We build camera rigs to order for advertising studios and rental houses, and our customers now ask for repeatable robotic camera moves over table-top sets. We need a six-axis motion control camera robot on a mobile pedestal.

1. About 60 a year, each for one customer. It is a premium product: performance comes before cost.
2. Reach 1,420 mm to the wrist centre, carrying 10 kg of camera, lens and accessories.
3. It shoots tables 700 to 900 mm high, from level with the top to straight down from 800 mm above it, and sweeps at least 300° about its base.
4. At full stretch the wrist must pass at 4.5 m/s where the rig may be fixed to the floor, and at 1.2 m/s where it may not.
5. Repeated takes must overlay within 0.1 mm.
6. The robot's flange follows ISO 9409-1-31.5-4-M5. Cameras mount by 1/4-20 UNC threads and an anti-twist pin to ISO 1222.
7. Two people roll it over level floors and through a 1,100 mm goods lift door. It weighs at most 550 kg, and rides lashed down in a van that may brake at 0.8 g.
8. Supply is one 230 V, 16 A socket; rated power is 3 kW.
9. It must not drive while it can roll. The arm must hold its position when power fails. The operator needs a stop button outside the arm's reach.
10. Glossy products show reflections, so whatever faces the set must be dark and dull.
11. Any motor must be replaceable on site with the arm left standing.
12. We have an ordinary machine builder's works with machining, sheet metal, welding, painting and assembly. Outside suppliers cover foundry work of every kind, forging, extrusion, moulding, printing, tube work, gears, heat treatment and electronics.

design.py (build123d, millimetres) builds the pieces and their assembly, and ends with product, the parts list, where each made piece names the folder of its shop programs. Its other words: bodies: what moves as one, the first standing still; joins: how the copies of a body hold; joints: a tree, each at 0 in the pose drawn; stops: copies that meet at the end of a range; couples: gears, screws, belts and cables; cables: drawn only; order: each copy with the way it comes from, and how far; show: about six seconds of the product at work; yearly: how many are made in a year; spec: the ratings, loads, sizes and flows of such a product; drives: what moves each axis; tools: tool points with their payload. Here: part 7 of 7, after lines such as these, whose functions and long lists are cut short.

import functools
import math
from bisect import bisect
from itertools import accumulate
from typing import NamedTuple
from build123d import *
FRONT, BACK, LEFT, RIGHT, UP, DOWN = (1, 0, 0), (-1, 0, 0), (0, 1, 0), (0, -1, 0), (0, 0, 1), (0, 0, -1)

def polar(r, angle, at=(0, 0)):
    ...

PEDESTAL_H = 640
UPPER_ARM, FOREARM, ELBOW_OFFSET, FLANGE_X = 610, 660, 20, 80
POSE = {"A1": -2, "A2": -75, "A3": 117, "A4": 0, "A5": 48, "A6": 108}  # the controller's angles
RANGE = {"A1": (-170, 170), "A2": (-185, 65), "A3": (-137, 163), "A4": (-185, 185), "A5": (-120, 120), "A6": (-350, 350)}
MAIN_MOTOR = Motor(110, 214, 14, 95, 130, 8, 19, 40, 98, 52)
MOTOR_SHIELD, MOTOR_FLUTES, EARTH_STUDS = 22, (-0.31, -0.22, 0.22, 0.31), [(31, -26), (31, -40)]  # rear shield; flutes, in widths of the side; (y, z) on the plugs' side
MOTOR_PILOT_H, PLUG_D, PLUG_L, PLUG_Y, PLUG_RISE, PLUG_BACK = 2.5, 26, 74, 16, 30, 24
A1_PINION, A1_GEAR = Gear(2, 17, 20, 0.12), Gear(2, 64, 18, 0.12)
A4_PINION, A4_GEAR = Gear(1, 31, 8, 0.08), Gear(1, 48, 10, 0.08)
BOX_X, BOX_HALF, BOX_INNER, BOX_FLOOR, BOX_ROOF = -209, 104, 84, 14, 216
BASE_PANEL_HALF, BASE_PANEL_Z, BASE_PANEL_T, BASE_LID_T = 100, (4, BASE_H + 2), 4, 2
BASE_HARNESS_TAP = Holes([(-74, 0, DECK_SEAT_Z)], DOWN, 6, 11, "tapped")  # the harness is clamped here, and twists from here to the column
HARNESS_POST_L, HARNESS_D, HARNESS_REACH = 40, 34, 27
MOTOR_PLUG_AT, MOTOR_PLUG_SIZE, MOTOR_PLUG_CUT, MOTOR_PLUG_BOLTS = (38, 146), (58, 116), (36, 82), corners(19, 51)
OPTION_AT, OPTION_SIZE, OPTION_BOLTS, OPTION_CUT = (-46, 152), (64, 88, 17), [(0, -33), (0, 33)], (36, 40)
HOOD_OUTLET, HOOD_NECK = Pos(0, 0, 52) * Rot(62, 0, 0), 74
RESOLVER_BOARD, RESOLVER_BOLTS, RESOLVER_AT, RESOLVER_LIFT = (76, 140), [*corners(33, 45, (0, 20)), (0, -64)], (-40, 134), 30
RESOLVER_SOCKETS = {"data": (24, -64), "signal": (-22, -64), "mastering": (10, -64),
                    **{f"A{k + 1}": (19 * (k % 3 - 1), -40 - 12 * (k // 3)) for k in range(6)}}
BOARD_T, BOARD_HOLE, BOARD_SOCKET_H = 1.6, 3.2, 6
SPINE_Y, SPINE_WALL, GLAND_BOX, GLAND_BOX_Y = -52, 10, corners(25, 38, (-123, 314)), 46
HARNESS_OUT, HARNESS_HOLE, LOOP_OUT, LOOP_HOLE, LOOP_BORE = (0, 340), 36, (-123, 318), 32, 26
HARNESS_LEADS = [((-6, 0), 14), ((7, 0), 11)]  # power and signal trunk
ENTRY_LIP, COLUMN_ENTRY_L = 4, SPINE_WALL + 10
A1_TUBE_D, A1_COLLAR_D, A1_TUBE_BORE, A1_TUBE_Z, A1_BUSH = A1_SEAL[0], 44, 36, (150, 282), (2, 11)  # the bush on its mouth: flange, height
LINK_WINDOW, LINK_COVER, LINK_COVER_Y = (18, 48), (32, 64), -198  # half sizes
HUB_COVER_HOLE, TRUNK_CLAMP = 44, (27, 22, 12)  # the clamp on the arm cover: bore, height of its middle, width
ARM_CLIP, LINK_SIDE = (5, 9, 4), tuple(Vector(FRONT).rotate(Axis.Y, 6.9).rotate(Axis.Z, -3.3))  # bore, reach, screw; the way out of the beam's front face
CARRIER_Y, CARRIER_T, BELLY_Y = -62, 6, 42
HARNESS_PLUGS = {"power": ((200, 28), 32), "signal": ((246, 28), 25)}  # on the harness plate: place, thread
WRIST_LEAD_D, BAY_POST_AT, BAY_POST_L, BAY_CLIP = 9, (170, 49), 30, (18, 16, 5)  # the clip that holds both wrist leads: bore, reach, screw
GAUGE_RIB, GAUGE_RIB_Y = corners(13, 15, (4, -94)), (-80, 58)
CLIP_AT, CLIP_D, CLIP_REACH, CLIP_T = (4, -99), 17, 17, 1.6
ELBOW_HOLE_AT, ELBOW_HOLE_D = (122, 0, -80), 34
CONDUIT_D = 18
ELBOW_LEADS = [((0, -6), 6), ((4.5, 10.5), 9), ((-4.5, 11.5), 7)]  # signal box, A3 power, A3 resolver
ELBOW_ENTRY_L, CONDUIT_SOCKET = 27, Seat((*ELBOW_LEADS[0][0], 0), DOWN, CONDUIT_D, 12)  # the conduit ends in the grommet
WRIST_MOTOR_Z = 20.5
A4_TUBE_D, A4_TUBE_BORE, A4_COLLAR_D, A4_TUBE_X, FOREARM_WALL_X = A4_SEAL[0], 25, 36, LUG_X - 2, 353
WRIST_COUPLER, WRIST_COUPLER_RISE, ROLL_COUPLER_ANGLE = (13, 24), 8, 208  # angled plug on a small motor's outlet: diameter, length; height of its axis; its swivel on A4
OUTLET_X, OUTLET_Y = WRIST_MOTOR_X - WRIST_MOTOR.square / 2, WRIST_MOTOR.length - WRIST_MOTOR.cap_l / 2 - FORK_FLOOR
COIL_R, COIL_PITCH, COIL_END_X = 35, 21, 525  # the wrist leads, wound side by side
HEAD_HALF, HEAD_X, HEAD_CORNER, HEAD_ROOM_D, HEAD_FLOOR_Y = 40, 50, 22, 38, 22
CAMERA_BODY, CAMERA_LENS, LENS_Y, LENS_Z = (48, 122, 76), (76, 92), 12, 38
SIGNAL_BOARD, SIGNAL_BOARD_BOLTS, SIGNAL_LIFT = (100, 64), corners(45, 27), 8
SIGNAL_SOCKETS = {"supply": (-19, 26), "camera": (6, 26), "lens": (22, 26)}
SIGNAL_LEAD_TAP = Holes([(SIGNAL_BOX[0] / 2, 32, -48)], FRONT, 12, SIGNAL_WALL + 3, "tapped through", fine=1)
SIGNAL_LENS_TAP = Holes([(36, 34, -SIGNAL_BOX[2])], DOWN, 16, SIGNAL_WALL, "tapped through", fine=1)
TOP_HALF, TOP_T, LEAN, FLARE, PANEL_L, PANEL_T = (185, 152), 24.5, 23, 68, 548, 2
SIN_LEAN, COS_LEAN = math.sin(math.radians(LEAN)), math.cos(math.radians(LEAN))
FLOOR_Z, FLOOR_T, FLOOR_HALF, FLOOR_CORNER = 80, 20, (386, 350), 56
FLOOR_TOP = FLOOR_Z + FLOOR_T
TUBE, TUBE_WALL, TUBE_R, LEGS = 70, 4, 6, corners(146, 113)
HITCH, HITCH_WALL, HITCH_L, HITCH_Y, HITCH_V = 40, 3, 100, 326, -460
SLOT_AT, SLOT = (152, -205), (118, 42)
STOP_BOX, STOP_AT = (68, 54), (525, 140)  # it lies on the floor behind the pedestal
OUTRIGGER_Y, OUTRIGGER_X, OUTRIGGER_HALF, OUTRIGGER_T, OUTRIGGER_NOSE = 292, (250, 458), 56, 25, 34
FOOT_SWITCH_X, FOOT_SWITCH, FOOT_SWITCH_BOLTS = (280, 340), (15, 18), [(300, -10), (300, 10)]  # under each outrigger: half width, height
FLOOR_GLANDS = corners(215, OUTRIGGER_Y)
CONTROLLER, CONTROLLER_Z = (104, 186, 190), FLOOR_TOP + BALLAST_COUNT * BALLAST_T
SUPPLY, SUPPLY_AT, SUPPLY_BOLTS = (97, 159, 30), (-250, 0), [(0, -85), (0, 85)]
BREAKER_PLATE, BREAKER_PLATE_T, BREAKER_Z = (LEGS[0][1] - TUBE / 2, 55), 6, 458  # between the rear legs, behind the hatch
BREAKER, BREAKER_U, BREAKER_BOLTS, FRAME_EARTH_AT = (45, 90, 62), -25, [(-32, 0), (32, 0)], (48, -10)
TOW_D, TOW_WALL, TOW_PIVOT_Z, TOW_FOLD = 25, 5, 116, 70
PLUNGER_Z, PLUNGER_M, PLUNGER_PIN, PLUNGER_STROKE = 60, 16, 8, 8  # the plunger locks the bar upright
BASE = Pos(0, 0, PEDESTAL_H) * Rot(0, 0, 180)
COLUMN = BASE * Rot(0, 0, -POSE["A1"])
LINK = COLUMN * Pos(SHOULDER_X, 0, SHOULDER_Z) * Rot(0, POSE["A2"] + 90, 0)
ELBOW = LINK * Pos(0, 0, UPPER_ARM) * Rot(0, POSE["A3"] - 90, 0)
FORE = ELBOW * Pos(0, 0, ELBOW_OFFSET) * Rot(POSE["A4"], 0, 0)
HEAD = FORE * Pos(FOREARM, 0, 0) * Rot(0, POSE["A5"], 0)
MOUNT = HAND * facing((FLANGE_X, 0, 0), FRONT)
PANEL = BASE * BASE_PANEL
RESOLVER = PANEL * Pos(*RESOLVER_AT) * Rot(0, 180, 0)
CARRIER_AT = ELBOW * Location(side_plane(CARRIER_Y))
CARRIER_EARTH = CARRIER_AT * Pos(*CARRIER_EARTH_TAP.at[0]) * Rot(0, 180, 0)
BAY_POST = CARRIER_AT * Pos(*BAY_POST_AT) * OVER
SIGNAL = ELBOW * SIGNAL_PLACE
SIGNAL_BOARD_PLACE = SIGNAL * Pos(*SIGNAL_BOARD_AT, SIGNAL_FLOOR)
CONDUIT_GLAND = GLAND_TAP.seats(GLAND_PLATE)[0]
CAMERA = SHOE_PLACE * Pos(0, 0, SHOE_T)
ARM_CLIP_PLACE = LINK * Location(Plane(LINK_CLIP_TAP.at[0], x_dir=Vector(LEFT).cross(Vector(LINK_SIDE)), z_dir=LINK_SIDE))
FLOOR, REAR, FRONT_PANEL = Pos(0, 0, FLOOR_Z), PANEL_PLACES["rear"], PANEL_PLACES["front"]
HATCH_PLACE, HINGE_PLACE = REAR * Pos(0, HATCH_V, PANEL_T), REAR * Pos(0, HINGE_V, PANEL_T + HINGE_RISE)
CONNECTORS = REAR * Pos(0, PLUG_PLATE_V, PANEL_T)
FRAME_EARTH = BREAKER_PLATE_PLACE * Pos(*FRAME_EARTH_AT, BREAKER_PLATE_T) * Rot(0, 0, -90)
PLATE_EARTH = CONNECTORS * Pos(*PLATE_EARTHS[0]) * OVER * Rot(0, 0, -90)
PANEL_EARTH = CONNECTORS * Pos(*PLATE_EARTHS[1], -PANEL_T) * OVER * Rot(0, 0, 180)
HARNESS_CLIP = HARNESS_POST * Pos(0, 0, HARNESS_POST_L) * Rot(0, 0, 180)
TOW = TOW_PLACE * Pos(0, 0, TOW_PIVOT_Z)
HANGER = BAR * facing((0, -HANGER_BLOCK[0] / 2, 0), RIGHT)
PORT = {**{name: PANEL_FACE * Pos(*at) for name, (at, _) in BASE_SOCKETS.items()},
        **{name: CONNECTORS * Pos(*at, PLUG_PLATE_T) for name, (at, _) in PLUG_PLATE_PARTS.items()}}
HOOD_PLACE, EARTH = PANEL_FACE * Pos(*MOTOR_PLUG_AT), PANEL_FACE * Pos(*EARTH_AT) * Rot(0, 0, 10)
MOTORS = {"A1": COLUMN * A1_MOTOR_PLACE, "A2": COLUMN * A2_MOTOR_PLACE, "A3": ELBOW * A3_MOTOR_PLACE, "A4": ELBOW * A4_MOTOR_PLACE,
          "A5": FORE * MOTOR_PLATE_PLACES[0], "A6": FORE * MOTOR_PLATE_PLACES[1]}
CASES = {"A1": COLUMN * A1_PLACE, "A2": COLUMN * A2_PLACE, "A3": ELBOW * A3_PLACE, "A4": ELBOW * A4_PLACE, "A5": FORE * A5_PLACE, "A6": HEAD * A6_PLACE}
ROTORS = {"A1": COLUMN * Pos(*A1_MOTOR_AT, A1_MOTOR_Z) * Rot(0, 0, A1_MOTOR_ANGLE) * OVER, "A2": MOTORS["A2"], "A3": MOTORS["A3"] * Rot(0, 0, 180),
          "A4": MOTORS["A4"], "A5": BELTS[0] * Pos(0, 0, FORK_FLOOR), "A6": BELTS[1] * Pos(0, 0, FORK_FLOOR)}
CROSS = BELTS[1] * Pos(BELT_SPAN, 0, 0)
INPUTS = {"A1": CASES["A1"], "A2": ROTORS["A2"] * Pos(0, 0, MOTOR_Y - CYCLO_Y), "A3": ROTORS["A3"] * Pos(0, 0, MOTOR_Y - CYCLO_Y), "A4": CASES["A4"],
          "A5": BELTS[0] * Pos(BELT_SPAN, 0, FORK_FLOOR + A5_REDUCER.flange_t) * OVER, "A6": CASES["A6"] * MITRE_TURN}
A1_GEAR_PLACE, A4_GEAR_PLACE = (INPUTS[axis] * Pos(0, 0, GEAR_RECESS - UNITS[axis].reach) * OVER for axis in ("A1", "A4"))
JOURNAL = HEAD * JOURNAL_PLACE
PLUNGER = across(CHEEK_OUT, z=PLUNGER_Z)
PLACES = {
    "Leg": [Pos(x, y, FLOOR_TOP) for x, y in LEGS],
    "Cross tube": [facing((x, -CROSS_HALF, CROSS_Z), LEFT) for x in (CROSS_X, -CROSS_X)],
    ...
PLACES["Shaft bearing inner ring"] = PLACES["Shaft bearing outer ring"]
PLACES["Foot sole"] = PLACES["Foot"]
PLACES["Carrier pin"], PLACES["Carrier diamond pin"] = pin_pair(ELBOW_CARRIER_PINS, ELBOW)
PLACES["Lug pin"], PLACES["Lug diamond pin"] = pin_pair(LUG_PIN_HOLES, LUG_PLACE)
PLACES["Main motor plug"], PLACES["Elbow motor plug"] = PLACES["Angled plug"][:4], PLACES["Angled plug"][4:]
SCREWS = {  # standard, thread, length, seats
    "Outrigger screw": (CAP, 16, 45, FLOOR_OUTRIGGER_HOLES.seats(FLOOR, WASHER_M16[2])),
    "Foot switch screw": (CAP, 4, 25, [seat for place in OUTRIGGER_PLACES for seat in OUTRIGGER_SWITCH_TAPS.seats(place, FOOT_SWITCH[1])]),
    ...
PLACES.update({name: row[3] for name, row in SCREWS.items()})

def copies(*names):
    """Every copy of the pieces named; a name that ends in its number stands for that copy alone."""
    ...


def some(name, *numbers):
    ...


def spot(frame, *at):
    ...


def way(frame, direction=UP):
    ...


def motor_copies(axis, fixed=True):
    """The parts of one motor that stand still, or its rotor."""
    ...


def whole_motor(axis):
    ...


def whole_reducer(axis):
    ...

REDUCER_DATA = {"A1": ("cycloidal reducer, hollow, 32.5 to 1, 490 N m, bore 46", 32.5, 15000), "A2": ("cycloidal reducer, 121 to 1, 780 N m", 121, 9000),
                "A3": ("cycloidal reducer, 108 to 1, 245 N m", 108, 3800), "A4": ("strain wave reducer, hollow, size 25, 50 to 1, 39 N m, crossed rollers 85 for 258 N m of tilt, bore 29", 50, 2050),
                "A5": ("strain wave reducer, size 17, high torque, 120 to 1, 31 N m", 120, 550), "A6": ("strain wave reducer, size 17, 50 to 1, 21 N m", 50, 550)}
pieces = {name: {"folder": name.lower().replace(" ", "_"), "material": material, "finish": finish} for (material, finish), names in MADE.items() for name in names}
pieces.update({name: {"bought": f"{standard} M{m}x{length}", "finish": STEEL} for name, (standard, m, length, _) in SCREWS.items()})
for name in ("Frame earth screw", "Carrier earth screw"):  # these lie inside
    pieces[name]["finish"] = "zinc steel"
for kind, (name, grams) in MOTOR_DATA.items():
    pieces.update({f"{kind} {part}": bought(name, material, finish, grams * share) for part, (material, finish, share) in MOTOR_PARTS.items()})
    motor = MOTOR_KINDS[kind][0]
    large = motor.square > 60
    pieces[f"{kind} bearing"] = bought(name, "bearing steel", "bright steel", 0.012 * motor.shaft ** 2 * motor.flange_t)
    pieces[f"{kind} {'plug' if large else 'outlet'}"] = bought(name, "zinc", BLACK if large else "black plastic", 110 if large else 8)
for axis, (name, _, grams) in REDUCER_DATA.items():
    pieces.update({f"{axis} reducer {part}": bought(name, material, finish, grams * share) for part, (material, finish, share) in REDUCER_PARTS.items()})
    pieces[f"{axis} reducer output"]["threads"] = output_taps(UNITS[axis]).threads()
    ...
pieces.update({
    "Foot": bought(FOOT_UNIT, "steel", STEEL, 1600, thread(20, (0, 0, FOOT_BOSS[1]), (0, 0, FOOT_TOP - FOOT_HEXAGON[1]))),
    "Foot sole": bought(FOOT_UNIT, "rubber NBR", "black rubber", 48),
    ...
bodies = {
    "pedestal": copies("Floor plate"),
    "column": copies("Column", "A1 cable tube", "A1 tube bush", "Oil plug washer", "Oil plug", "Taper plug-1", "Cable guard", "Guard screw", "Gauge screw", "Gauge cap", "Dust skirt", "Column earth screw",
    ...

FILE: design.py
joins = [  # MIG fillets; the pole's foot is bevelled and welded through, and the facets are stitched from inside by TIG
    *([leg, plate, "weld"] for leg in copies("Leg") for plate in copies("Floor plate", "Top plate")),
    *([f"Cross tube-{tube}", copy, "weld"] for tube, ends in ((1, (1, 4)), (2, (2, 3))) for copy in some("Leg", *ends) + some("Tube end", *ends)),
    *([boss, f"Leg-{leg}", "weld"] for boss, leg in zip(copies("Panel boss"), (3, 4, 1, 2, 4, 1, 2, 3))),
    *(["Breaker plate-1", leg, "weld"] for leg in some("Leg", 1, 4)),
    *([copy, "Floor plate-1", "weld"] for copy in copies("Panel post", "Hitch socket", "Castor seat")),
    *([facet, f"Side panel-{k // 2 + 1}", "weld"] for k, facet in enumerate(copies("Corner facet"))),
    *([cheek, copy, "weld"] for cheek in copies("Tow cheek") for copy in copies("Tow tongue", "Stop pin")),
    *([copy, "Pole foot-1", "weld"] for copy in copies("Tow knuckle", "Tow pole", "Pole collar")),
    ["Pole head-1", "Handlebar-1", "weld"],
    ["Hanger block-1", "Handlebar-1", "weld"], ["Lid block-1", "Base lid-1", "weld"],
    *([plug, "Handlebar-1", "press"] for plug in copies("Bar plug")),
    *([pin, "Top plate-1", "press"] for pin in copies("Base pin", "Diamond pin")),  # dowels are m6, in H7 holes
    ["Carrier pin-1", "Elbow housing-1", "press"], *([pin, "Motor carrier-1", "press"] for pin in copies("Carrier diamond pin", "Lug diamond pin")),
    *([pin, "Motor lug-1", "press"] for pin in copies("Lug pin", "A4 tube seal")),
    *([pin, "Camera spacer-1", "press"] for pin in copies("Mount pin")),
    *([pin, "Upper arm-1", "press"] for pin in copies("A2 output pin", "A3 output pin")), ["A4 output pin-1", "Forearm-1", "press"],
    ["Camera pin-1", "Camera shoe-1", "press"], ["A1 tube seal-1", "Base-1", "press"], ["Cheek bush-1", "Tow cheek-2", "press"],
    *([ring_, "Journal-1", "press"] for ring_ in copies("Shaft bearing outer ring", "Fork bearing inner ring")),
    *([ring_, "Cross shaft-1", "press"] for ring_ in copies("Shaft bearing inner ring")),
    *([bush, "A4 cable tube-1", "press"] for bush in copies("A4 tube bush")),
    ["Flange seal-1", "Wrist cap-1", "press"], ["Flange pin-1", "Tool flange-1", "press"],
    ["Dust skirt-1", "Column-1", "glue"], ["Gauge cap-1", "Column-1", "press"], ["Column grommet-1", "Column-1", "press"], ["Elbow grommet-1", "Elbow housing-1", "press"],
    ["Camera screen-1", "Camera-1", "glue"], ["A1 cable tube-1", "Column-1", "press"], ["A4 cable tube-1", "Forearm-1", "press"],
    ["A2 reducer input-1", "Main motor rotor-2", "clamp"], ["A3 reducer input-1", "Elbow motor rotor-1", "clamp"],
]


def hinge(name, parent, child, frame, direction=UP, **more):
    return {"name": name, "type": "hinge", "on": parent, "moves": child, "at": spot(frame, 0, 0, 0), "axis": way(frame, direction), **more}


def main_axis(name, *where):
    return hinge(name, *where, range=[end - POSE[name] for end in RANGE[name]])


joints = [
    main_axis("A1", "pedestal", "column", CASES["A1"], UP), main_axis("A2", "column", "upper arm", CASES["A2"], DOWN),
    main_axis("A3", "upper arm", "elbow", CASES["A3"], DOWN), main_axis("A4", "elbow", "forearm", CASES["A4"], UP),
    main_axis("A5", "forearm", "head", HEAD, LEFT), main_axis("A6", "head", "flange", CASES["A6"], UP),
    *(hinge(f"{axis} input", body, f"{axis} input", INPUTS[axis]) for axis, body in (("A1", "column"), ("A4", "elbow"), ("A6", "head"))),
    hinge("A5 input", "forearm", "A5 input", INPUTS["A5"], DOWN), hinge("cross shaft", "head", "cross shaft", CROSS * Pos(0, 0, HEAD_HALF)),
    *(hinge(f"{axis} rotor", body, f"{axis} rotor", ROTORS[axis]) for axis, body in zip(ROTORS, ("column", "column", "elbow", "elbow", "forearm", "forearm"))),
    hinge("hatch", "pedestal", "hatch", HINGE_PLACE, BACK, range=[0, 90], holds_by=["Fixed leaf-1", "Moving leaf-1"]),
    {**hinge("plunger", "pedestal", "plunger", PLUNGER, range=[0, PLUNGER_STROKE]), "type": "slide"},
    hinge("tow bar", "pedestal", "tow bar", TOW, FRONT, range=[0, TOW_FOLD], after={"plunger": PLUNGER_STROKE}, holds_by=["Friction washer-1", "Tow knuckle-1"]),
]

couples = [
    *({"follows": f"{axis} rotor" if axis in ("A2", "A3") else f"{axis} input", "drive": axis, "ratio": ratio if axis in ("A1", "A3") else -ratio, "unit": True,
       "between": copies(f"{axis} reducer input", f"{axis} reducer output")} for axis, (_, ratio, _) in REDUCER_DATA.items()),
    {"follows": "A1 rotor", "drive": "A1 input", "ratio": -A1_GEAR.teeth / A1_PINION.teeth, "between": ["A1 pinion-1", "A1 gear-1"]},
    {"follows": "A4 rotor", "drive": "A4 input", "ratio": -A4_GEAR.teeth / A4_PINION.teeth, "between": ["A4 pinion-1", "A4 gear-1"]},
    {"follows": "A5 rotor", "drive": "A5 input", "between": ["Motor pulley-1", "Driven pulley-1"], "belt": "Belt-1"},
    {"follows": "cross shaft", "drive": "A6 input", "ratio": -1, "between": ["Mitre gear-1", "Mitre gear-2"]},
    {"follows": "A6 rotor", "drive": "cross shaft", "between": ["Motor pulley-2", "Driven pulley-2"], "belt": "Belt-2"},  # this rotor turns with A5 too, one to one
]

# Rated: the lesser of the reducer's rating and the motor's torque through its gearing, at 0.8 (cycloidal) or 0.66 to 0.68 (strain wave).
# With 10 kg and the forearm level, A3's peak torque tilts the A4 ring with 251 N m of its 258. Where A1 or A2 accelerate too, the controller shares those 258 N m out among them.
RATINGS = {"A1": (490, 900, 220), "A2": (530, 1200, 210), "A3": (245, 450, 270), "A4": (32, 60, 380), "A5": (31, 70, 310), "A6": (13, 30, 490)}  # N m rated and peak, degrees a second
drives = [{"joint": axis, "by": [motor_copies(axis)[1], *motor_copies(axis, False)], "rated": rated, "peak": peak, "speed": speed, "brake": True, **({"with": "A5"} if axis == "A6" else {})}
          for axis, (rated, peak, speed) in RATINGS.items()]


def cable(d, *runs, finish="black rubber"):
    """Each run is a body, its frame and points in it; a point may come with its direction, or takes it from its neighbours."""
    points = [(body, frame, *(point if len(point) == 2 else (point, None))) for body, frame, *its in runs for point in its]
    at = [Vector(spot(frame, *point)) for _, frame, point, _ in points]
    through = []
    for k, (body, frame, _, direction) in enumerate(points):
        if direction:
            heading = Vector(way(frame, direction))
        else:
            heading = sum(((at[j] - at[j - 1]).normalized() for j in (k, k + 1) if 0 < j < len(at)), Vector())
        through.append([body, [round(v, 2) for v in at[k]], [round(v, 4) for v in heading.normalized()]])
    return {"d": d, "finish": finish, "through": through}


ROOM = Location()
CONTROLLER_TOP = CONTROLLER_Z + CONTROLLER[2]


def leaving(body, frame, z):
    return body, frame, ((0, 0, z), UP)


def to_controller(z, y, x, end):
    """In through the slot of the rear panel at height z, past the leg, and down onto the controller."""
    return "pedestal", ROOM, ((TOP_HALF[0] + (PEDESTAL_H - z) * SIN_LEAN / COS_LEAN, SLOT_AT[0], z), (-1, 0.1, -0.3)), ((150, y, max(z, CONTROLLER_TOP + 58) - 4), BACK), ((x, end, CONTROLLER_TOP), DOWN)


def on_board(name, over=0):
    """A point of the base on, or over, a socket of the resolver board."""
    return tuple((BASE.inverse() * RESOLVER * Pos(*RESOLVER_SOCKETS[name], RESOLVER_LIFT + BOARD_T + BOARD_SOCKET_H + over)).position)


def to_board(name):
    """From a socket of the connector panel round the resolver board's lower edge and into its socket."""
    x, y, z = on_board(name, 14)
    return cable(4, ("pedestal", PORT[name], ((0, 0, -12), DOWN)), ("pedestal", BASE, ((x - 16, y, z - 28), FRONT), ((x, y, z - 14), UP), (on_board(name), BACK)))


def in_signal_box(name):
    return "elbow", SIGNAL_BOARD_PLACE, ((*SIGNAL_SOCKETS[name], SIGNAL_LIFT + BOARD_T + BOARD_SOCKET_H), UP)


SLACK_LOOP = [((30, 52, 62), (1, 0.1, -0.3)), ((104, -12, 34), (0.2, -1, -0.15)), ((106, -56, 26), (-0.05, -1, 0)), ((54, -112, 24), BACK),
              ((-48, -112, 24), BACK), ((-108, -54, 24), LEFT), ((-58, 0, 30), (1, 0, 0.1))]
ELBOW_LOOP_Y, ELBOW_LOOP_Z = -315, 115  # crown of the trunks' loop behind the elbow


def up_a1(start, x, y):
    """From the connector panel through the clip under the deck, once round the drum, and up the tube.
    Between clip and column, 1 m of torsion cable (180 degrees a metre) takes A1's 170 degrees."""
    u, v, z = (BASE.inverse() * HARNESS_CLIP * Pos(0, HARNESS_REACH, HARNESS_D / 2 + CLIP_T)).position
    lying = [*(((u + along, v, z), FRONT) for along in (-8, 8)), *SLACK_LOOP]
    beside = [(tuple(Vector(at) + Vector(-heading[1], heading[0], 0).normalized() * y - Vector(UP) * x), heading) for at, heading in lying]
    return [("pedestal", BASE, (start, FRONT), *beside, ((x, y, 92), UP), ((x, y, 142), UP)), ("column", COLUMN, ((x, y, A1_TUBE_Z[1] + A1_BUSH[1]), UP))]


def trunk(name, d, start, x):
    """On through the spine, round to the shoulder's axis, up through the clamp in the upper arm, out on the elbow's axis and over to its plug.
    It is clamped untwisted with each axis in the middle of its range; the 0.84 m beyond the upper arm's clamp take A3's 150 degrees."""
    (u, v), _ = HARNESS_PLUGS[name]
    clamp = [((x, LINK_COVER_Y + TRUNK_CLAMP[1], UPPER_ARM / 2 + along), UP) for along in (-8, 8)]
    return cable(d, *up_a1(start, x, 7.5),
                 ("column", COLUMN, ((HARNESS_OUT[0] + x, SPINE_Y + ENTRY_LIP + SPINE_WALL + 1, HARNESS_OUT[1]), RIGHT), ((HARNESS_OUT[0] + x, SPINE_Y - 8, HARNESS_OUT[1]), RIGHT),
                  ((10 + x, -170, 326), (0.3, -1, 0)), ((95 + x, -255, 385 - x), (0.75, 0, 0.65))),
                 ("upper arm", LINK, ((x, -186, -4), LEFT), ((x, -142, 40), UP), ((x, -141, 110), UP), *clamp,
                  ((x, -141, UPPER_ARM - 110), UP), ((x, -142, UPPER_ARM - 40), UP), ((x, -186, UPPER_ARM + 4), RIGHT)),
                 ("elbow", ELBOW, ((u / 2, ELBOW_LOOP_Y + x, ELBOW_LOOP_Z + x), (1, 0, 0.13)), ((u, -150, v), LEFT), ((u, CARRIER_Y - CARRIER_T - 14, v), LEFT)))


def column_lead(start, k, *rest):
    """On through the spine and out of the gland behind the A1 motor: power and resolver of A1, then of A2."""
    d, (x, y), (u, v) = ((11, (-8.5, -5.5), (-5.6, -3)), (7, (-0.5, -12.5), (-3.6, 6.6)), (11, (9, -4), (5.6, -3)), (7, (0.2, -2), (3.6, 6.6)))[k]
    u, v, lane = LOOP_OUT[0] + u, LOOP_OUT[1] + v, u - 30.5
    wide, bend = u - 4, 36  # they swing wide of the corner where the gland box leaves the spine
    return cable(d, *up_a1(start, x, y),
                 ("column", COLUMN, ((x - 38, lane / 2 + y / 2, 330), (-1, -0.3, 0)), ((wide + bend, lane, v + 3), BACK), ((wide, lane + bend, v), LEFT), ((u, GLAND_BOX_Y + 12, v), LEFT), *rest[:-1]),
                 ("column", rest[-1], ((PLUG_RISE - 4, 0, PLUG_L), DOWN)))


def from_harness(name, u, v):
    (x, z), _ = HARNESS_PLUGS[name]
    return (x + u, CARRIER_Y + 10, z + v), LEFT


A3_WAYS = [[from_harness("power", -9, -5), (182, -29, 19), (160, -13, 13), (135, 4, -3)],
           [from_harness("signal", -7, 2), (229, -22, 30), (196, -3, 30), (152, 7, 28), (125, 11, 7)]]  # across the bay


def a3_lead(k):
    """Power, then resolver."""
    s, ((x, y), d) = (1, -1)[k], ELBOW_LEADS[k + 1]
    return cable(d, ("elbow", ELBOW, *A3_WAYS[k], ((ELBOW_HOLE_AT[0] + x, y, -30), DOWN), ((ELBOW_HOLE_AT[0] + x, y, ELBOW_HOLE_AT[2] - 1), DOWN),
                     ((84, 42, -118 - 4 * s), (-0.8, 0.55, -0.1)), ((CLIP_AT[0], GAUGE_RIB_Y[1] + CLIP_D / 2 + CLIP_T, CLIP_AT[1] - CLIP_REACH - s * (CLIP_D - d - 0.4) / 2), BACK),
                     ((-58 - 4 * s, 62, -84 - 3 * s), (-0.6, -0.1, 0.8)), ((-78 - 3 * s, 60, -32 - 16 * s), (-0.1, 0.1, 1))),
                 ("elbow", PLACES["Elbow motor plug"][k], ((PLUG_RISE - 4, 0, PLUG_L), DOWN)))


BAY_LOOP_X, BAY_LOOP_R = 131, 30
COIL_ENTRY = [(362.5, 7, 22), (387, 25, 46), (398.5, 31, 57), (409, 34, 71), (418, COIL_R, 89), (424.5, COIL_R, 111)]  # (x, radius, angle)
COIL_START, COIL_TAIL_R, COIL_TAIL_PITCH = -1665, 30, 33  # degrees before its end; its last third of a turn, into the plug


def wrist_lead(s):
    """Clamped in the elbow's bay, once round it, through the bushed tube and into a coil, which is clamped on the forearm cover.
    Between the clamps 1.05 m of torsion cable (180 degrees a metre) take A4's 185 degrees; beyond them lies slack for the plugs."""
    def wound(angle, end=COIL_END_X, pitch=COIL_PITCH, r=COIL_R, at=(0, 0)):
        y, z = polar(r, angle, at)
        return (end + pitch * angle / 360, s * y, s * z), (pitch / (2 * math.pi * r), *polar(s, angle + 90))

    (bore, reach, _), half = BAY_CLIP, s * WRIST_LEAD_D / 2
    x, y, z = BAY_POST_AT[0], CARRIER_Y + BAY_POST_L + CLIP_T + bore / 2, BAY_POST_AT[1] - reach + half
    loop = [((*polar(BAY_LOOP_R, angle, (BAY_LOOP_X, y + BAY_LOOP_R)), z), (*polar(1, angle - 90), 0)) for angle in range(270, 89, -30)]
    tail = OUTLET_X - WRIST_COUPLER_RISE, COIL_TAIL_PITCH, COIL_TAIL_R, (OUTLET_Y - COIL_TAIL_R, WRIST_MOTOR_Z - WRIST_COUPLER[1])
    return cable(WRIST_LEAD_D, ("elbow", ELBOW, from_harness("power", 8, z - HARNESS_PLUGS["power"][0][1]), ((199, -30.3, z), (-1, 1, 0)), *(((x + along, y, z), BACK) for along in (6, -6)),
                                *loop, (176, 32, z - 2), (220, 14 + 0.8 * half, ELBOW_OFFSET + 5 + 0.8 * half), ((A4_TUBE_X - 10, half, ELBOW_OFFSET), FRONT)),
                 ("forearm", FORE, ((A4_TUBE_X + 5, half, 0), FRONT), ((FOREARM_WALL_X - 5, half, 0), FRONT), *((u, *polar(s * r, angle)) for u, r, angle in COIL_ENTRY),
                  *(wound(angle) for angle in range(COIL_START, -135, 45)), *(wound(angle, *tail) for angle in range(-120, 1, 30))))


def foot_lead(x, y):
    """From a foot switch up through the floor plate, and over the ballast to the controller."""
    u, v, low = math.copysign(1, x), math.copysign(1, y), FLOOR_Z - OUTRIGGER_T - FOOT_SWITCH[1] / 2
    return cable(5, ("pedestal", ROOM, ((u * (FOOT_SWITCH_X[0] - 8), y, low), (-u, 0, 0)), ((x + u * 34, y, low), (-u, 0, 0)), ((x, y, FLOOR_Z), UP), ((x, y, FLOOR_TOP + 16), UP),
                     (u * 160, v * 262, CONTROLLER_Z + 20), ((u * 50, v * CONTROLLER[1], CONTROLLER_Z + 70), (0, -v, 0))))


def behind(name, *rest, d=6):
    return cable(d, ("pedestal", PORT[name], ((0, 0, -12), DOWN)), ("pedestal", ROOM, *rest))


def to_floor(d, name, length, *points, finish="black rubber"):
    return cable(d, leaving("pedestal", PORT[name], length), ("pedestal", ROOM, *points), finish=finish)


# Supply: 230 V 16 A from the mains plug through the main switch and the breaker behind the hatch to the controller, and on from there to the fused 24 V supply.
# Earth: from the mains socket to the studs of connector plate, rear panel and frame, to the controller, by its own lead to the base,
#   and by the earth cores of the power leads to the motors and the motor carrier; all studs sit on bare metal.
# DC bus 325 V, 3 kW, in the controller: one drive for each motor, A1 and A2 20 A peak, A3 10 A, A4 to A6 5 A, all through the motor cable and plug.
#   A1, A2: their own power leads (d11: 4 x 1.5 mm2 and brake pair). A3 to A6: the power trunk (d14, 24 cores) to the harness connector, six poles a motor, then one lead each (d9).
# 24 V 6.2 A from the supply: six brakes (2.5 A in all) on the controller's brake outputs, and the resolver board (0.5 A) by the data lead.
#   The board passes fused 24 V (2 A) up the signal trunk to the signal box. The signal lead brings trigger and lens data, which join that trunk, and the option module's lines.
#   Signal trunk (d11, 16 screened pairs) and signal connector: 24 poles for four resolvers, 2 each for 24 V, trigger, lens data and screens.
# 12 V and 5 V on the resolver board: six tracking converters read the resolvers (A1 and A2 by their own leads, the rest by the signal trunk) at one instant,
#   and it reports by the data lead. It counts the motors' turns, and keeps them in FRAM when its supply fails; the brakes hold them until the next start.
# Signal board: 8.4 V 2 A for the camera's battery adapter, 12 V 2 A and RS-485 for the lens motor; its optocoupler passes the trigger.
# The stop button, which the operator carries out of the arm's reach on its lead, and the two stop terminals (for further buttons, or bridged) lie in both channels
#   of the safety board: it ramps the drives down, opens their contactor and drops the brakes. If the mains fail, the 24 V buffer carries the same ramp.
#   The four foot switches (d5, two contacts each) lie in series in those channels too: unless all the feet are down, the drives stay off and the brakes on.
MOTOR_PINS, CONDUIT_END = (BOX_X + 7, -MOTOR_PLUG_AT[0]), ELBOW_HOLE_AT[2] + CONDUIT_SOCKET.deep
TRUNK_JOINT = (BASE_HARNESS_TAP.at[0][0] - 30, HARNESS_REACH + 8, 82), FRONT
LEAD_BIGHT = [(72, -130, 280), ((64, -136, 215), DOWN), ((64, -158, 193), RIGHT), ((64, -180, 215), UP), (61, -160, 380)]
BREAKER_FOOT, EARTH_WIRE = [(LEGS[0][0] + 22, BREAKER_U + y) for y in (11, -11)], "#8fbf2f plastic"
cables = [
    cable(18, leaving("pedestal", HOOD_PLACE * HOOD_OUTLET, HOOD_NECK), ("pedestal", ROOM, ((340, 78, 610), (0.1, 0.45, -1))), to_controller(462, 174, 55, 150)),
    cable(7, leaving("pedestal", PORT["data"], 100), ("pedestal", ROOM, (366, -10, 690), (345, 95, 570)), to_controller(488, 164, 10, 165)),
    cable(6, leaving("pedestal", PORT["signal"], 56), ("pedestal", ROOM, (326, 40, 640), (316, 120, 520)), to_controller(440, 162, 85, 172)),
    cable(5, ("pedestal", EARTH, ((22, 0, 3), FRONT)), ("pedestal", ROOM, (262, 70, 640), (296, 128, 540)), to_controller(478, 188, -20, 178)),
    to_floor(9, "mains", 90, (490, -45, 270), (545, -60, 90), ((640, -90, 4.5), (1, -0.3, 0)), ((760, -130, 4.5), (1, -0.3, 0)), finish="#77777b plastic"),
    to_floor(6, "network", 56, (450, 22, 300), (510, 0, 110), ((600, -30, 3), (1, -0.2, 0)), ((760, -60, 3), FRONT)),
    to_floor(6, "sync", 56, (460, 62, 285), (525, 45, 100), ((615, 20, 3), (1, -0.2, 0)), ((760, 0, 3), FRONT)),
    cable(8, ("pedestal", PORT["mains"], ((-2.5, 0, -12), DOWN), ((-2.5, 0, -34), DOWN)), ("pedestal", CONNECTORS, ((24, 10, -92), FRONT)), ("pedestal", PORT["switch"], ((-4.2, 0, -66), UP), ((-4.2, 0, -46), UP))),
    cable(8, ("pedestal", PORT["switch"], ((4.2, 0, -46), DOWN), ((4.2, 0, -66), DOWN)),
          ("pedestal", ROOM, ((200, 40, 300), (-0.7, -1, 0.1)), ((*BREAKER_FOOT[0], 362), UP), ((*BREAKER_FOOT[0], BREAKER_Z - BREAKER[1] / 2), UP))),
    cable(8, ("pedestal", ROOM, ((*BREAKER_FOOT[1], BREAKER_Z - BREAKER[1] / 2), DOWN), ((CONTROLLER[0], BREAKER_FOOT[1][1], 355), BACK))),
    cable(4, ("pedestal", PORT["mains"], ((4, 0, -12), DOWN), ((4, 0, -32), DOWN)), ("pedestal", CONNECTORS, ((-10, -6, -48), FRONT), ((88, -6, -38), (1, 0.5, 0.2)), ((108, 22, -18), UP)),
          ("pedestal", PLATE_EARTH, ((22, 0, 3), BACK)), finish=EARTH_WIRE),
    cable(4, ("pedestal", PLATE_EARTH, ((22, 0, 3), FRONT)), ("pedestal", CONNECTORS, ((102, 20, -14), (-1, 0, -0.4)), ((94, 4, -16), (0.3, -1, 0))),
          ("pedestal", PANEL_EARTH, ((22, 0, 3), BACK)), finish=EARTH_WIRE),

    cable(4, ("pedestal", PANEL_EARTH, ((22, 0, 3), FRONT)), ("pedestal", ROOM, ((285, 96, 296), (-1, -0.4, -0.3)), ((205, 60, 312), (-1, -0.3, 0.2)), ((162, FRAME_EARTH_AT[0], 370), UP)),
          ("pedestal", FRAME_EARTH, ((22, 0, 3), BACK)), finish=EARTH_WIRE),
    cable(4, ("pedestal", FRAME_EARTH, ((22, 0, 3), FRONT)), ("pedestal", ROOM, ((156, FRAME_EARTH_AT[0], 396), DOWN), ((CONTROLLER[0], 36, 364), BACK)), finish=EARTH_WIRE),
    behind("network", ((200, 20, 280), BACK), ((CONTROLLER[0], 10, 274), BACK)),
    behind("sync", ((200, 50, 258), BACK), ((CONTROLLER[0], 30, 242), BACK)),
    behind("pendant", ((200, -10, 255), BACK), ((CONTROLLER[0], -10, 242), BACK)),
    behind("stop 1", ((220, -62, 305), (-1, 0.2, -0.2)), ((CONTROLLER[0], -50, 290), BACK), d=5),
    behind("stop 2", ((220, -62, 275), (-1, 0.2, -0.2)), ((CONTROLLER[0], -50, 258), BACK), d=5),
    behind("stop", ((200, 30, 245), BACK), ((CONTROLLER[0], 50, 242), BACK), d=5),
    to_floor(6, "stop", 56, (452, 44, 275), (505, 60, 100), ((590, 60, 3), FRONT), ((760, 90, 3), (1, 0.5, 0)), ((800, 200, 3), (-0.4, 1, 0)), ((700, 230, 3), (-1, -0.5, 0)),
             ((STOP_AT[0] + STOP_BOX[0] / 2 + 20, STOP_AT[1], STOP_BOX[1] / 3), BACK)),  # most of its 10 m is left undrawn
    *(cable(6, ("pedestal", ROOM, ((SUPPLY_AT[0] + SUPPLY[0] / 2, y, FLOOR_TOP + 15), FRONT), ((-CONTROLLER[0], y, CONTROLLER_Z + 30), FRONT))) for y in (-25, 25)),
    to_board("data"), to_board("mastering"),
    *(cable(3, ("pedestal", BASE, (on_board(name), FRONT), TRUNK_JOINT)) for name in ("A3", "A4", "A6")),  # these join the signal trunk
    cable(3, ("pedestal", BASE, (on_board("signal"), FRONT), TRUNK_JOINT)),
    cable(4, ("pedestal", PORT["signal"], ((0, 0, -12), DOWN)), ("pedestal", BASE, ((-174, -6, 70), (1, -0.2, 0)), TRUNK_JOINT)),  # so do the 24 V lead and the trigger and lens pairs
    cable(3, ("pedestal", PANEL, ((*OPTION_AT, BASE_PANEL_T - 8), DOWN), ((OPTION_AT[0] + 8, OPTION_AT[1] - 30, -20), (0.3, -1, 0)), ((-24, 90, -22), (0.5, -1, 0))), ("pedestal", PORT["signal"], ((-3, 3, -12), UP))),
    *(trunk(name, d, start, x) for name, ((x, _), d), start in zip(HARNESS_PLUGS, HARNESS_LEADS, ((*MOTOR_PINS, 122), on_board("A5")))),
    column_lead((MOTOR_PINS[0], MOTOR_PINS[1] - 7, 140), 0, ((-126, 104, 364), UP), PLACES["Main motor plug"][0]),
    column_lead(on_board("A1"), 1, ((-130, 90, 362), UP), PLACES["Main motor plug"][1]),
    column_lead((MOTOR_PINS[0], MOTOR_PINS[1] + 7, 140), 2, ((-67, 140, 334), FRONT), ((20, 139, 334), FRONT), ((138, 87, 342), (1, 0, 1)), PLACES["Main motor plug"][2]),
    column_lead(on_board("A2"), 3, ((-72, 139, 344), FRONT), ((20, 139, 344), FRONT), ((112, 98, 349), (1, 0, 0.8)), PLACES["Main motor plug"][3]),
    a3_lead(0), a3_lead(1),
    *(cable(3, ("column", COLUMN, ((LOOP_OUT[0] + u, GLAND_BOX_Y + 12, LOOP_OUT[1] + v), LEFT)), ("column", MOTORS["A1"], ((MAIN_MOTOR.square / 2 + 5, *stud), BACK)))
      for (u, v), stud in zip(((10.5, 4), (8.5, 8.5)), EARTH_STUDS)),  # the earth cores of the power leads, in black sheaths
    cable(WRIST_LEAD_D, ("elbow", ELBOW, from_harness("power", 0, -10)), ("elbow", PLACES["Wrist coupler"][0], ((WRIST_COUPLER[1], 0, WRIST_COUPLER_RISE), BACK))),
    wrist_lead(-1), wrist_lead(1),
    cable(6, ("elbow", ELBOW, from_harness("signal", 2, -8), ((230, -33, 20), BACK), (from_harness("power", 11, -7)[0], RIGHT))),  # the resolver pairs of A4 to A6 join their motors' leads
    cable(3, ("elbow", ELBOW, from_harness("power", 7, -12), ((208, -41, 4), DOWN), ((214, -53, -8), (1, -0.8, -0.2))), ("elbow", CARRIER_EARTH, ((22, 0, 3), BACK)), finish=EARTH_WIRE),
    cable(6, ("elbow", ELBOW, from_harness("signal", 0, 9), (234, -22, 39), (200, -7, 41), (150, -6, 36), (128, -6, 23), ((ELBOW_HOLE_AT[0], -6, 2), DOWN), ((ELBOW_HOLE_AT[0], -6, CONDUIT_END), DOWN))),
    cable(4, in_signal_box("supply"), ("elbow", CONDUIT_GLAND, ((0, 0, -14), UP), ((0, 0, 0), UP))),
    cable(3, in_signal_box("lens"), ("elbow", SIGNAL, ((26, 22, -32), (1, 1.2, 0))), ("elbow", SIGNAL_LENS_TAP.seats(SIGNAL)[0], ((0, 0, -8), UP))),
    cable(CONDUIT_D, ("elbow", CONDUIT_GLAND, ((0, 0, 0), UP), ((0, 0, 40), UP)), ("elbow", ELBOW, ((62, -14, -160), (0, -1, 0)), ((ELBOW_HOLE_AT[0], -6, -90), UP), ((ELBOW_HOLE_AT[0], -6, CONDUIT_END), UP))),
    # The camera's lead is clipped close under the elbow. A bight in front of the upper arm takes A3's range, the long loop that of the wrist; both are given as riding with that link
    cable(4, in_signal_box("camera"), ("elbow", SIGNAL, ((18, 22, -22), (1, 0.7, 0))), ("elbow", SIGNAL_LEAD_TAP.seats(SIGNAL)[0], ((0, 0, -10), UP), ((0, 0, 16), UP)),
          ("elbow", SIGNAL, ((98, 32, -88), (-0.5, 0, -1))), ("elbow", ROOM, (-366, 50, 1384)),
          ("upper arm", LINK, *LEAD_BIGHT), ("upper arm", ARM_CLIP_PLACE, *(((along, ARM_CLIP[1], ARM_CLIP[0] / 2 + CLIP_T), BACK) for along in (6, -6))),
          ("upper arm", LINK, ((86, -149, 528), FRONT), ((108, -158, 502), DOWN), (95, -158, 435), (92, -158, 355), (103, -146, 288)),
          ("upper arm", ROOM, (-290, 0, 1230), (-326, -5, 1146), (-290, -10, 1040), (-262, -10, 840), (-409, -10, 660), (-540, -10, 720), (-582, -10, 917)),
          ("flange", CAMERA, ((-8, CAMERA_BODY[1] / 2, 46), RIGHT))),
    *(foot_lead(x, y) for x, y in FLOOR_GLANDS),
]


def put(names, frame, direction, travel=60):
    names = [names] if isinstance(names, str) else names
    return {"put": [copy for name in names for copy in ([name] if name[0] == "@" else copies(name))], "from": way(frame, direction), "travel": travel}


def fit(*names):
    """Screws, plugs and covers go in along their own axes, from the side of their heads."""
    steps = {}
    for name in names:
        for copy in copies(name):
            piece, number = copy.rsplit("-", 1)
            travel = SCREWS[piece][2] + 10 if piece in SCREWS else 40
            steps.setdefault((piece, tuple(way(PLACES[piece][int(number) - 1])), travel), []).append(copy)
    return [{"put": its, "from": list(direction), "travel": travel} for (_, direction, travel), its in steps.items()]


def first(*names):
    return {"put": copies(*names)}


def group(name, *steps):
    return {"group": name, "steps": list(steps)}


def wrist_drive(axis, k):
    """A wrist motor is fitted with its plate and pulley on the bench."""
    return [group(f"{axis} motor", first(*whole_motor(axis)), *fit(f"Motor plate-{k}", *some("Wrist motor screw", *range(4 * k - 3, 4 * k + 1))),
                  *fit(f"Motor pulley-{k}", f"Pulley screw-{k}")),
            put(f"@{axis} motor", MOTORS[axis], UP, 110)]


# The harness is drawn in as each link goes on, before its covers, with its crimped contacts bare; they then snap into the connectors' inserts.
# The milled edges of the castings, and the facets' free edges with their seams, are brushed by hand before they are coated.
# Frame and tow bar are welded and coated first. The A1 gear room (0.45 l) is closed with flange sealant and filled with gear oil. The A4 gear case gets 10 ml of gear grease,
# a third of its room; the mitre gears are packed with it, and the grease plug on the elbow serves the cables. The input hubs are clamped through their key ways once the motors are home.
order = [
    first("Floor plate"), put("Leg", ROOM, UP), put("Top plate", ROOM, UP), put("Cross tube-1", ROOM, FRONT), put("Cross tube-2", ROOM, BACK),
    *fit("Tube end", "Panel boss", "Hitch socket"), put(["Panel post", "Castor seat"], ROOM, UP), put("Breaker plate", ROOM, BACK),
    group("tow hinge", first("Tow tongue"), put("Tow cheek", ROOM, UP), put("Stop pin", TOW, FRONT), put("Cheek bush", TOW, BACK)),
    group("handlebar", first("Pole head"), put("Handlebar", TOW, UP), put("Hanger block", TOW, UP)),
    group("tow bar", first("Tow knuckle"), put("Pole foot", TOW, UP), put("Pole collar", TOW, UP), put("Tow pole", TOW, UP), put("Pole ring", TOW, UP), put("@handlebar", TOW, UP, 70),
          *fit("Pole screw", "Pole nut")),
    group("near side", first("Side panel-1"), *fit(*some("Corner facet", 1, 2))), group("far side", first("Side panel-2"), *fit(*some("Corner facet", 3, 4))),
    put(["Castor fork", "Castor wheel"], ROOM, DOWN), put(["Braked castor fork", "Braked castor wheel"], ROOM, DOWN), *fit("Castor screw"),
    put("Outrigger", ROOM, DOWN), *fit("Outrigger washer", "Outrigger screw"), put(["Foot switch", "Foot switch lever"], ROOM, DOWN), *fit("Foot switch screw", "Floor gland"),
    put(["Foot", "Foot sole"], ROOM, DOWN, 70), put("Foot nut", ROOM, UP),
    *({"put": [copy], "path": [[0, 0, HITCH_L + 5], [0, -650, 0]]} for copy in copies("Ballast plate", "Controller")), *fit("Ballast screw"),
    put("Supply", ROOM, UP), put(["Breaker", "Earth terminal-3"], ROOM, FRONT), *fit("Supply screw", "Breaker screw", "Frame earth screw"), put(["Base pin", "Diamond pin"], ROOM, UP),

    group("A1 drive", first(*whole_reducer("A1")), put("A1 gear", A1_GEAR_PLACE, UP), *fit("A1 gear screw")),
    group("turntable", first("Column"), put("A1 tube bush", ROOM, DOWN), put("A1 cable tube", ROOM, DOWN), put("@A1 drive", ROOM, DOWN, 130), *fit("A1 case screw", "Gauge screw", "Oil plug washer", "Oil plug", "Column earth screw"),
          put("Loop gland", COLUMN, LEFT, 12), put("Column grommet", COLUMN, RIGHT, 30), put("Gauge cap", ROOM, UP, 20), put("Dust skirt", ROOM, DOWN, 20)),
    group("base panel", first("Base panel"), *fit("Long standoff"), put("Resolver board", RESOLVER, UP), *fit("Resolver board screw"),
          put(["Motor socket", "Motor plug"], PANEL, UP), *fit("Motor socket screw"), put("Option module", PANEL, UP), *fit("Module screw"),
          put(["Data socket", "Data plug", "Socket-1", "Plug-1", "Small socket", "Mastering cap", "Earth terminal-1"], PANEL, UP), *fit("Earth screw", "Earth nut-1")),
    group("lid", first("Base lid"), put("Lid block", ROOM, UP)),
    group("base", first("Base"), put(["A1 buffer", "A1 tube seal"], ROOM, UP), put("@lid", ROOM, UP), *fit("Base lid screw", "Base earth screw", "Taper plug-3"), put("@turntable", ROOM, UP, 100), *fit("A1 output screw"),
          put("@base panel", PANEL, UP), *fit("Base panel screw"), put("Harness post", ROOM, DOWN), put("Harness clip", ROOM, DOWN), *fit("Harness clip screw")),
    put("@base", ROOM, UP), *fit("Base washer", "Base screw"),
    group("A1 motor", first(*whole_motor("A1")), put("A1 pinion", ROTORS["A1"], UP), *fit("A1 pinion screw")), put("@A1 motor", ROOM, UP, 100), *fit("A1 motor screw"),
    group("A2 drive", first(*whole_reducer("A2")), *fit("A2 clamp screw")),
    put("@A2 drive", COLUMN, RIGHT, 110), *fit("A2 case screw"), put(whole_motor("A2"), COLUMN, LEFT, 120), *fit("A2 motor screw", "Taper plug-1"),
    group("upper arm", first("Upper arm"), put(["A2 output pin", "A3 output pin"], LINK, LEFT), put("Arm clip", ARM_CLIP_PLACE, UP), *fit("Buffer", "Taper plug-4", "Arm clip screw")),
    put("@upper arm", LINK, RIGHT), put("Shoulder clamp ring", LINK, RIGHT), *fit("A2 output screw"),

    group("harness plate", first("Harness plate"), *fit("Earth terminal-5", "Carrier earth screw"), put("Bay post", BAY_POST, UP), put("Bay clip", BAY_POST, UP), *fit("Bay clip screw"),
          put(["Harness connector", "Signal connector"], CARRIER_AT, UP)),
    group("carrier", first("Motor carrier"), *fit("Carrier diamond pin", "Lug diamond pin")),
    group("gear case", first("Motor lug"), put("A4 tube seal", ELBOW, BACK), put("Lug O-ring", ELBOW, FRONT), *fit("Lug pin"), put("@carrier", CARRIER_AT, UP), *fit("Lug screw")),
    group("A4 motor", first(*whole_motor("A4")), put("A4 pinion", ROTORS["A4"], UP), *fit("A4 pinion screw"), put("Motor flange", ELBOW, FRONT), *fit("A4 motor screw"),
          put("@gear case", ELBOW, FRONT), *fit("Motor flange screw", "Wrist coupler-1")),
    group("A3 drive", first(*whole_reducer("A3")), *fit("A3 clamp screw")),
    group("A4 drive", first(*whole_reducer("A4")), put("A4 gear", A4_GEAR_PLACE, UP), *fit("A4 gear screw")),
    group("elbow", first("Elbow housing"), put("@A3 drive", ELBOW, RIGHT, 110), *fit("A3 case screw"), put(whole_motor("A3"), ELBOW, LEFT, 100),
          *fit("Carrier pin", "A3 motor screw", "Taper plug-2"), put("@A4 motor", CARRIER_AT, UP, 110), *fit("Carrier screw"), put("@A4 drive", ELBOW, FRONT, 80), *fit("A4 case screw", "Spare screw"), put("Grease plug", ELBOW, LEFT),
          put("Elbow grommet", ELBOW, DOWN, 30), put("@harness plate", CARRIER_AT, UP), *fit("Harness plate screw")),
    put("@elbow", LINK, LEFT), put("Elbow clamp ring", LINK, RIGHT), *fit("A3 output screw"),
    group("A4 tube", first("A4 cable tube"), *fit("A4 tube bush")),
    group("forearm", first("Forearm"), put("A4 output pin", FORE, BACK), put("@A4 tube", FORE, BACK)), put("@forearm", FORE, FRONT, 90), *fit("A4 output washer", "A4 output screw"),
    put("Crotch cover", FORE, FRONT), *fit("Crotch cover screw"),

    put("Wrist head", FORE, FRONT, 110), put(whole_reducer("A5"), FORE, LEFT), *fit("A5 case screw", "A5 output screw"),
    group("shaft and bearing", first("Cross shaft"), put(["Shaft bearing outer ring-1", "Shaft bearing inner ring-1"], JOURNAL, UP)),
    group("journal", first("Journal"), put(["Fork bearing outer ring", "Fork bearing inner ring"], JOURNAL, UP), put("@shaft and bearing", JOURNAL, DOWN),
          put(["Shaft bearing outer ring-2", "Shaft bearing inner ring-2"], JOURNAL, UP), put("Mitre gear-1", JOURNAL, DOWN), *fit("Mitre screw-1")),
    put("@journal", JOURNAL, UP), *fit("Journal screw", "Keeper washer", "Keeper screw"), put("Shaft spacer", JOURNAL, UP),
    group("A6 drive", first(*whole_reducer("A6")), put("Mitre spacer", HEAD, BACK), put("Mitre gear-2", HEAD, BACK), *fit("Mitre screw-2")), put("@A6 drive", HEAD, FRONT),
    group("cap", first("Wrist cap"), put("Flange seal", HEAD, FRONT)), put("@cap", HEAD, FRONT), *fit("Cap screw"),
    group("tool flange", first("Tool flange"), put("Flange pin", MOUNT, UP)), put("@tool flange", HEAD, FRONT), *fit("Flange screw"),
    *fit("Driven pulley", "Pulley screw-3", "Pulley screw-4"), *wrist_drive("A5", 1), *wrist_drive("A6", 2),
    {"put": copies("Belt"), "in_place": "wound"},  # each endless belt is looped over its motor's pulley and slid onto the driven one
    *fit("Motor plate screw", "Wrist cover", "Wrist cover screw"),

    *({"put": [copy], "path": [way(FORE, (-45, 0, 0)), way(FORE, (0, 0, z)), way(FORE, (0, -100, 0))]} for copy, z in zip(some("Wrist coupler", 2, 3), (12, -12))),
    group("forearm cover", first("Forearm cover"), put("Lead clamp", FORE, LEFT), *fit("Lead clamp screw")), put("@forearm cover", FORE, RIGHT), *fit("Forearm cover screw"),
    put("Belly cover", FORE, DOWN), put(["Side cover", "Cable clip"], ELBOW, LEFT), put("Cable guard", COLUMN, LEFT), *fit("Belly cover screw", "Side cover screw", "Clip screw", "Guard screw"),
    group("arm cover", first("Arm cover"), put("Trunk clamp", LINK, LEFT), *fit("Trunk clamp screw")),
    put(["Shoulder cover", "Elbow cover"], LINK, RIGHT), put("@arm cover", LINK, RIGHT), *fit("Hub cover screw", "Arm cover screw", "Hub grommet"),
    group("signal box", first("Signal box"), *fit("Short standoff"), put("Signal board", SIGNAL, UP, 70), *fit("Signal board screw"), put("Gland plate", SIGNAL, BACK),
          *fit("Gland plate screw"), put("Conduit gland", SIGNAL, BACK), put("Lead gland", SIGNAL, FRONT), put("Lens socket", SIGNAL, DOWN), put("Signal bracket", SIGNAL, UP), *fit("Signal box screw")),
    put("@signal box", SIGNAL, LEFT, 140), *fit("Bracket screw"),
    put("Camera neck", MOUNT, UP), *fit("Neck screw"),
    group("spacer", first("Camera spacer"), *fit("Mount pin")), put("@spacer", MOUNT, UP),
    group("shoe", first("Camera shoe"), put("Camera pin", MOUNT, UP)),
    group("camera plate", first("Camera plate"), put("@shoe", MOUNT, UP), *fit("Shoe screw")), put("@camera plate", MOUNT, UP), *fit("Camera plate screw"),
    put(["Camera", "Camera screen"], MOUNT, UP), put("Camera screw", MOUNT, DOWN, 30),

    put("@near side", ROOM, RIGHT, 90), put("@far side", ROOM, LEFT, 90), *fit("Lashing eye"),
    put("Front panel", ROOM, BACK),
    group("hatch", first("Hatch"), put("Handle", REAR, UP), *fit("Handle screw"), put(["Fixed leaf", "Moving leaf"], REAR, UP), *fit("Hatch screw", "Hatch nut")),
    group("rear", first("Rear panel"), put(["Slot grommet", "Connector plate"], REAR, UP),
          *fit("Connector plate screw", "Connector plate nut", "Panel earth screw", *some("Earth terminal", 2, 4), *some("Earth nut", 2, 3)),
          put(["Main switch", "Main switch knob", "Mains socket", "Mains plug", "Network socket", *some("Socket", 2, 3, 4), *some("Plug", 2, 3, 4), "Pendant cap", "Stop terminal"], REAR, UP),
          put("Main switch nut", REAR, DOWN), put(["Switch shroud", "Mains shroud"], REAR, DOWN), put("@hatch", REAR, UP), *fit("Hinge screw", "Hinge nut")),
    put("@rear", ROOM, FRONT, 90), *fit("Panel screw"), put(["Stop button", "Stop button head"], ROOM, UP),
    put("@tow hinge", ROOM, DOWN, 130), *fit("Tongue screw"),
    group("washered bar", {"put": ["@tow bar"]}, put("Friction washer", TOW, BACK)),
    put("@washered bar", TOW, UP, 110), *(put(copy, TOW, FRONT) for copy in copies("Pivot bush", "Disc spring", "Pivot washer-1")),
    *fit("Pivot screw"), put("Pivot washer-2", TOW, BACK), put("Pivot nut", TOW, BACK),
    put(["Plunger body", "Plunger pin"], PLUNGER, UP), *fit("Bar plug"), put("Hanger plate", HANGER, UP), put("Hanger washer", HANGER, UP), *fit("Hanger screw"),
]

product = {
    "name": "Six-axis motion control camera robot on a mobile pedestal",
    "yearly": 60,
    "pieces": pieces,
    "bodies": bodies,
    "joins": joins,
    "joints": joints,
    "stops": [{"joint": "hatch", "at": 0, "between": ["Hatch-1", "Rear panel-1"]}, {"joint": "hatch", "at": 90, "between": ["Moving leaf-1", "Fixed leaf-1"]},
              {"joint": "tow bar", "at": 0, "between": ["Tow knuckle-1", "Stop pin-1"]}, {"joint": "tow bar", "at": TOW_FOLD, "between": ["Tow knuckle-1", "Stop pin-2"]},
              *({"joint": "plunger", "at": at, "between": ["Plunger pin-1", "Plunger body-1"]} for at in (0, PLUNGER_STROKE))],
    "couples": couples,
    "drives": drives,
    "tools": [{"on": "Camera shoe-1", "at": spot(CAMERA, 0, 0, 0), "payload_kg": 10}],
    "cables": cables,
    "order": order,
    "show": [
        {"move": {"A1": -35, "A2": -10, "A3": -45, "A4": 0, "A5": 55, "A6": -70}, "seconds": 1.3},
        {"move": {"A1": 10, "A2": 35, "A3": -40, "A4": 30, "A5": 5, "A6": -230}, "seconds": 1.6},
        {"move": {"A1": 45, "A2": 15, "A3": -55, "A4": -60, "A5": 20, "A6": 130}, "seconds": 1.8},
        {"move": {"A1": 0, "A2": 0, "A3": 0, "A4": 0, "A5": 0, "A6": 0}, "seconds": 1.3},
    ],
    "spec": {"grams": 450000, "volts": 230, "watts": 3000, "mates": [["Tool flange-1", "PCD 31.5"]]},
}
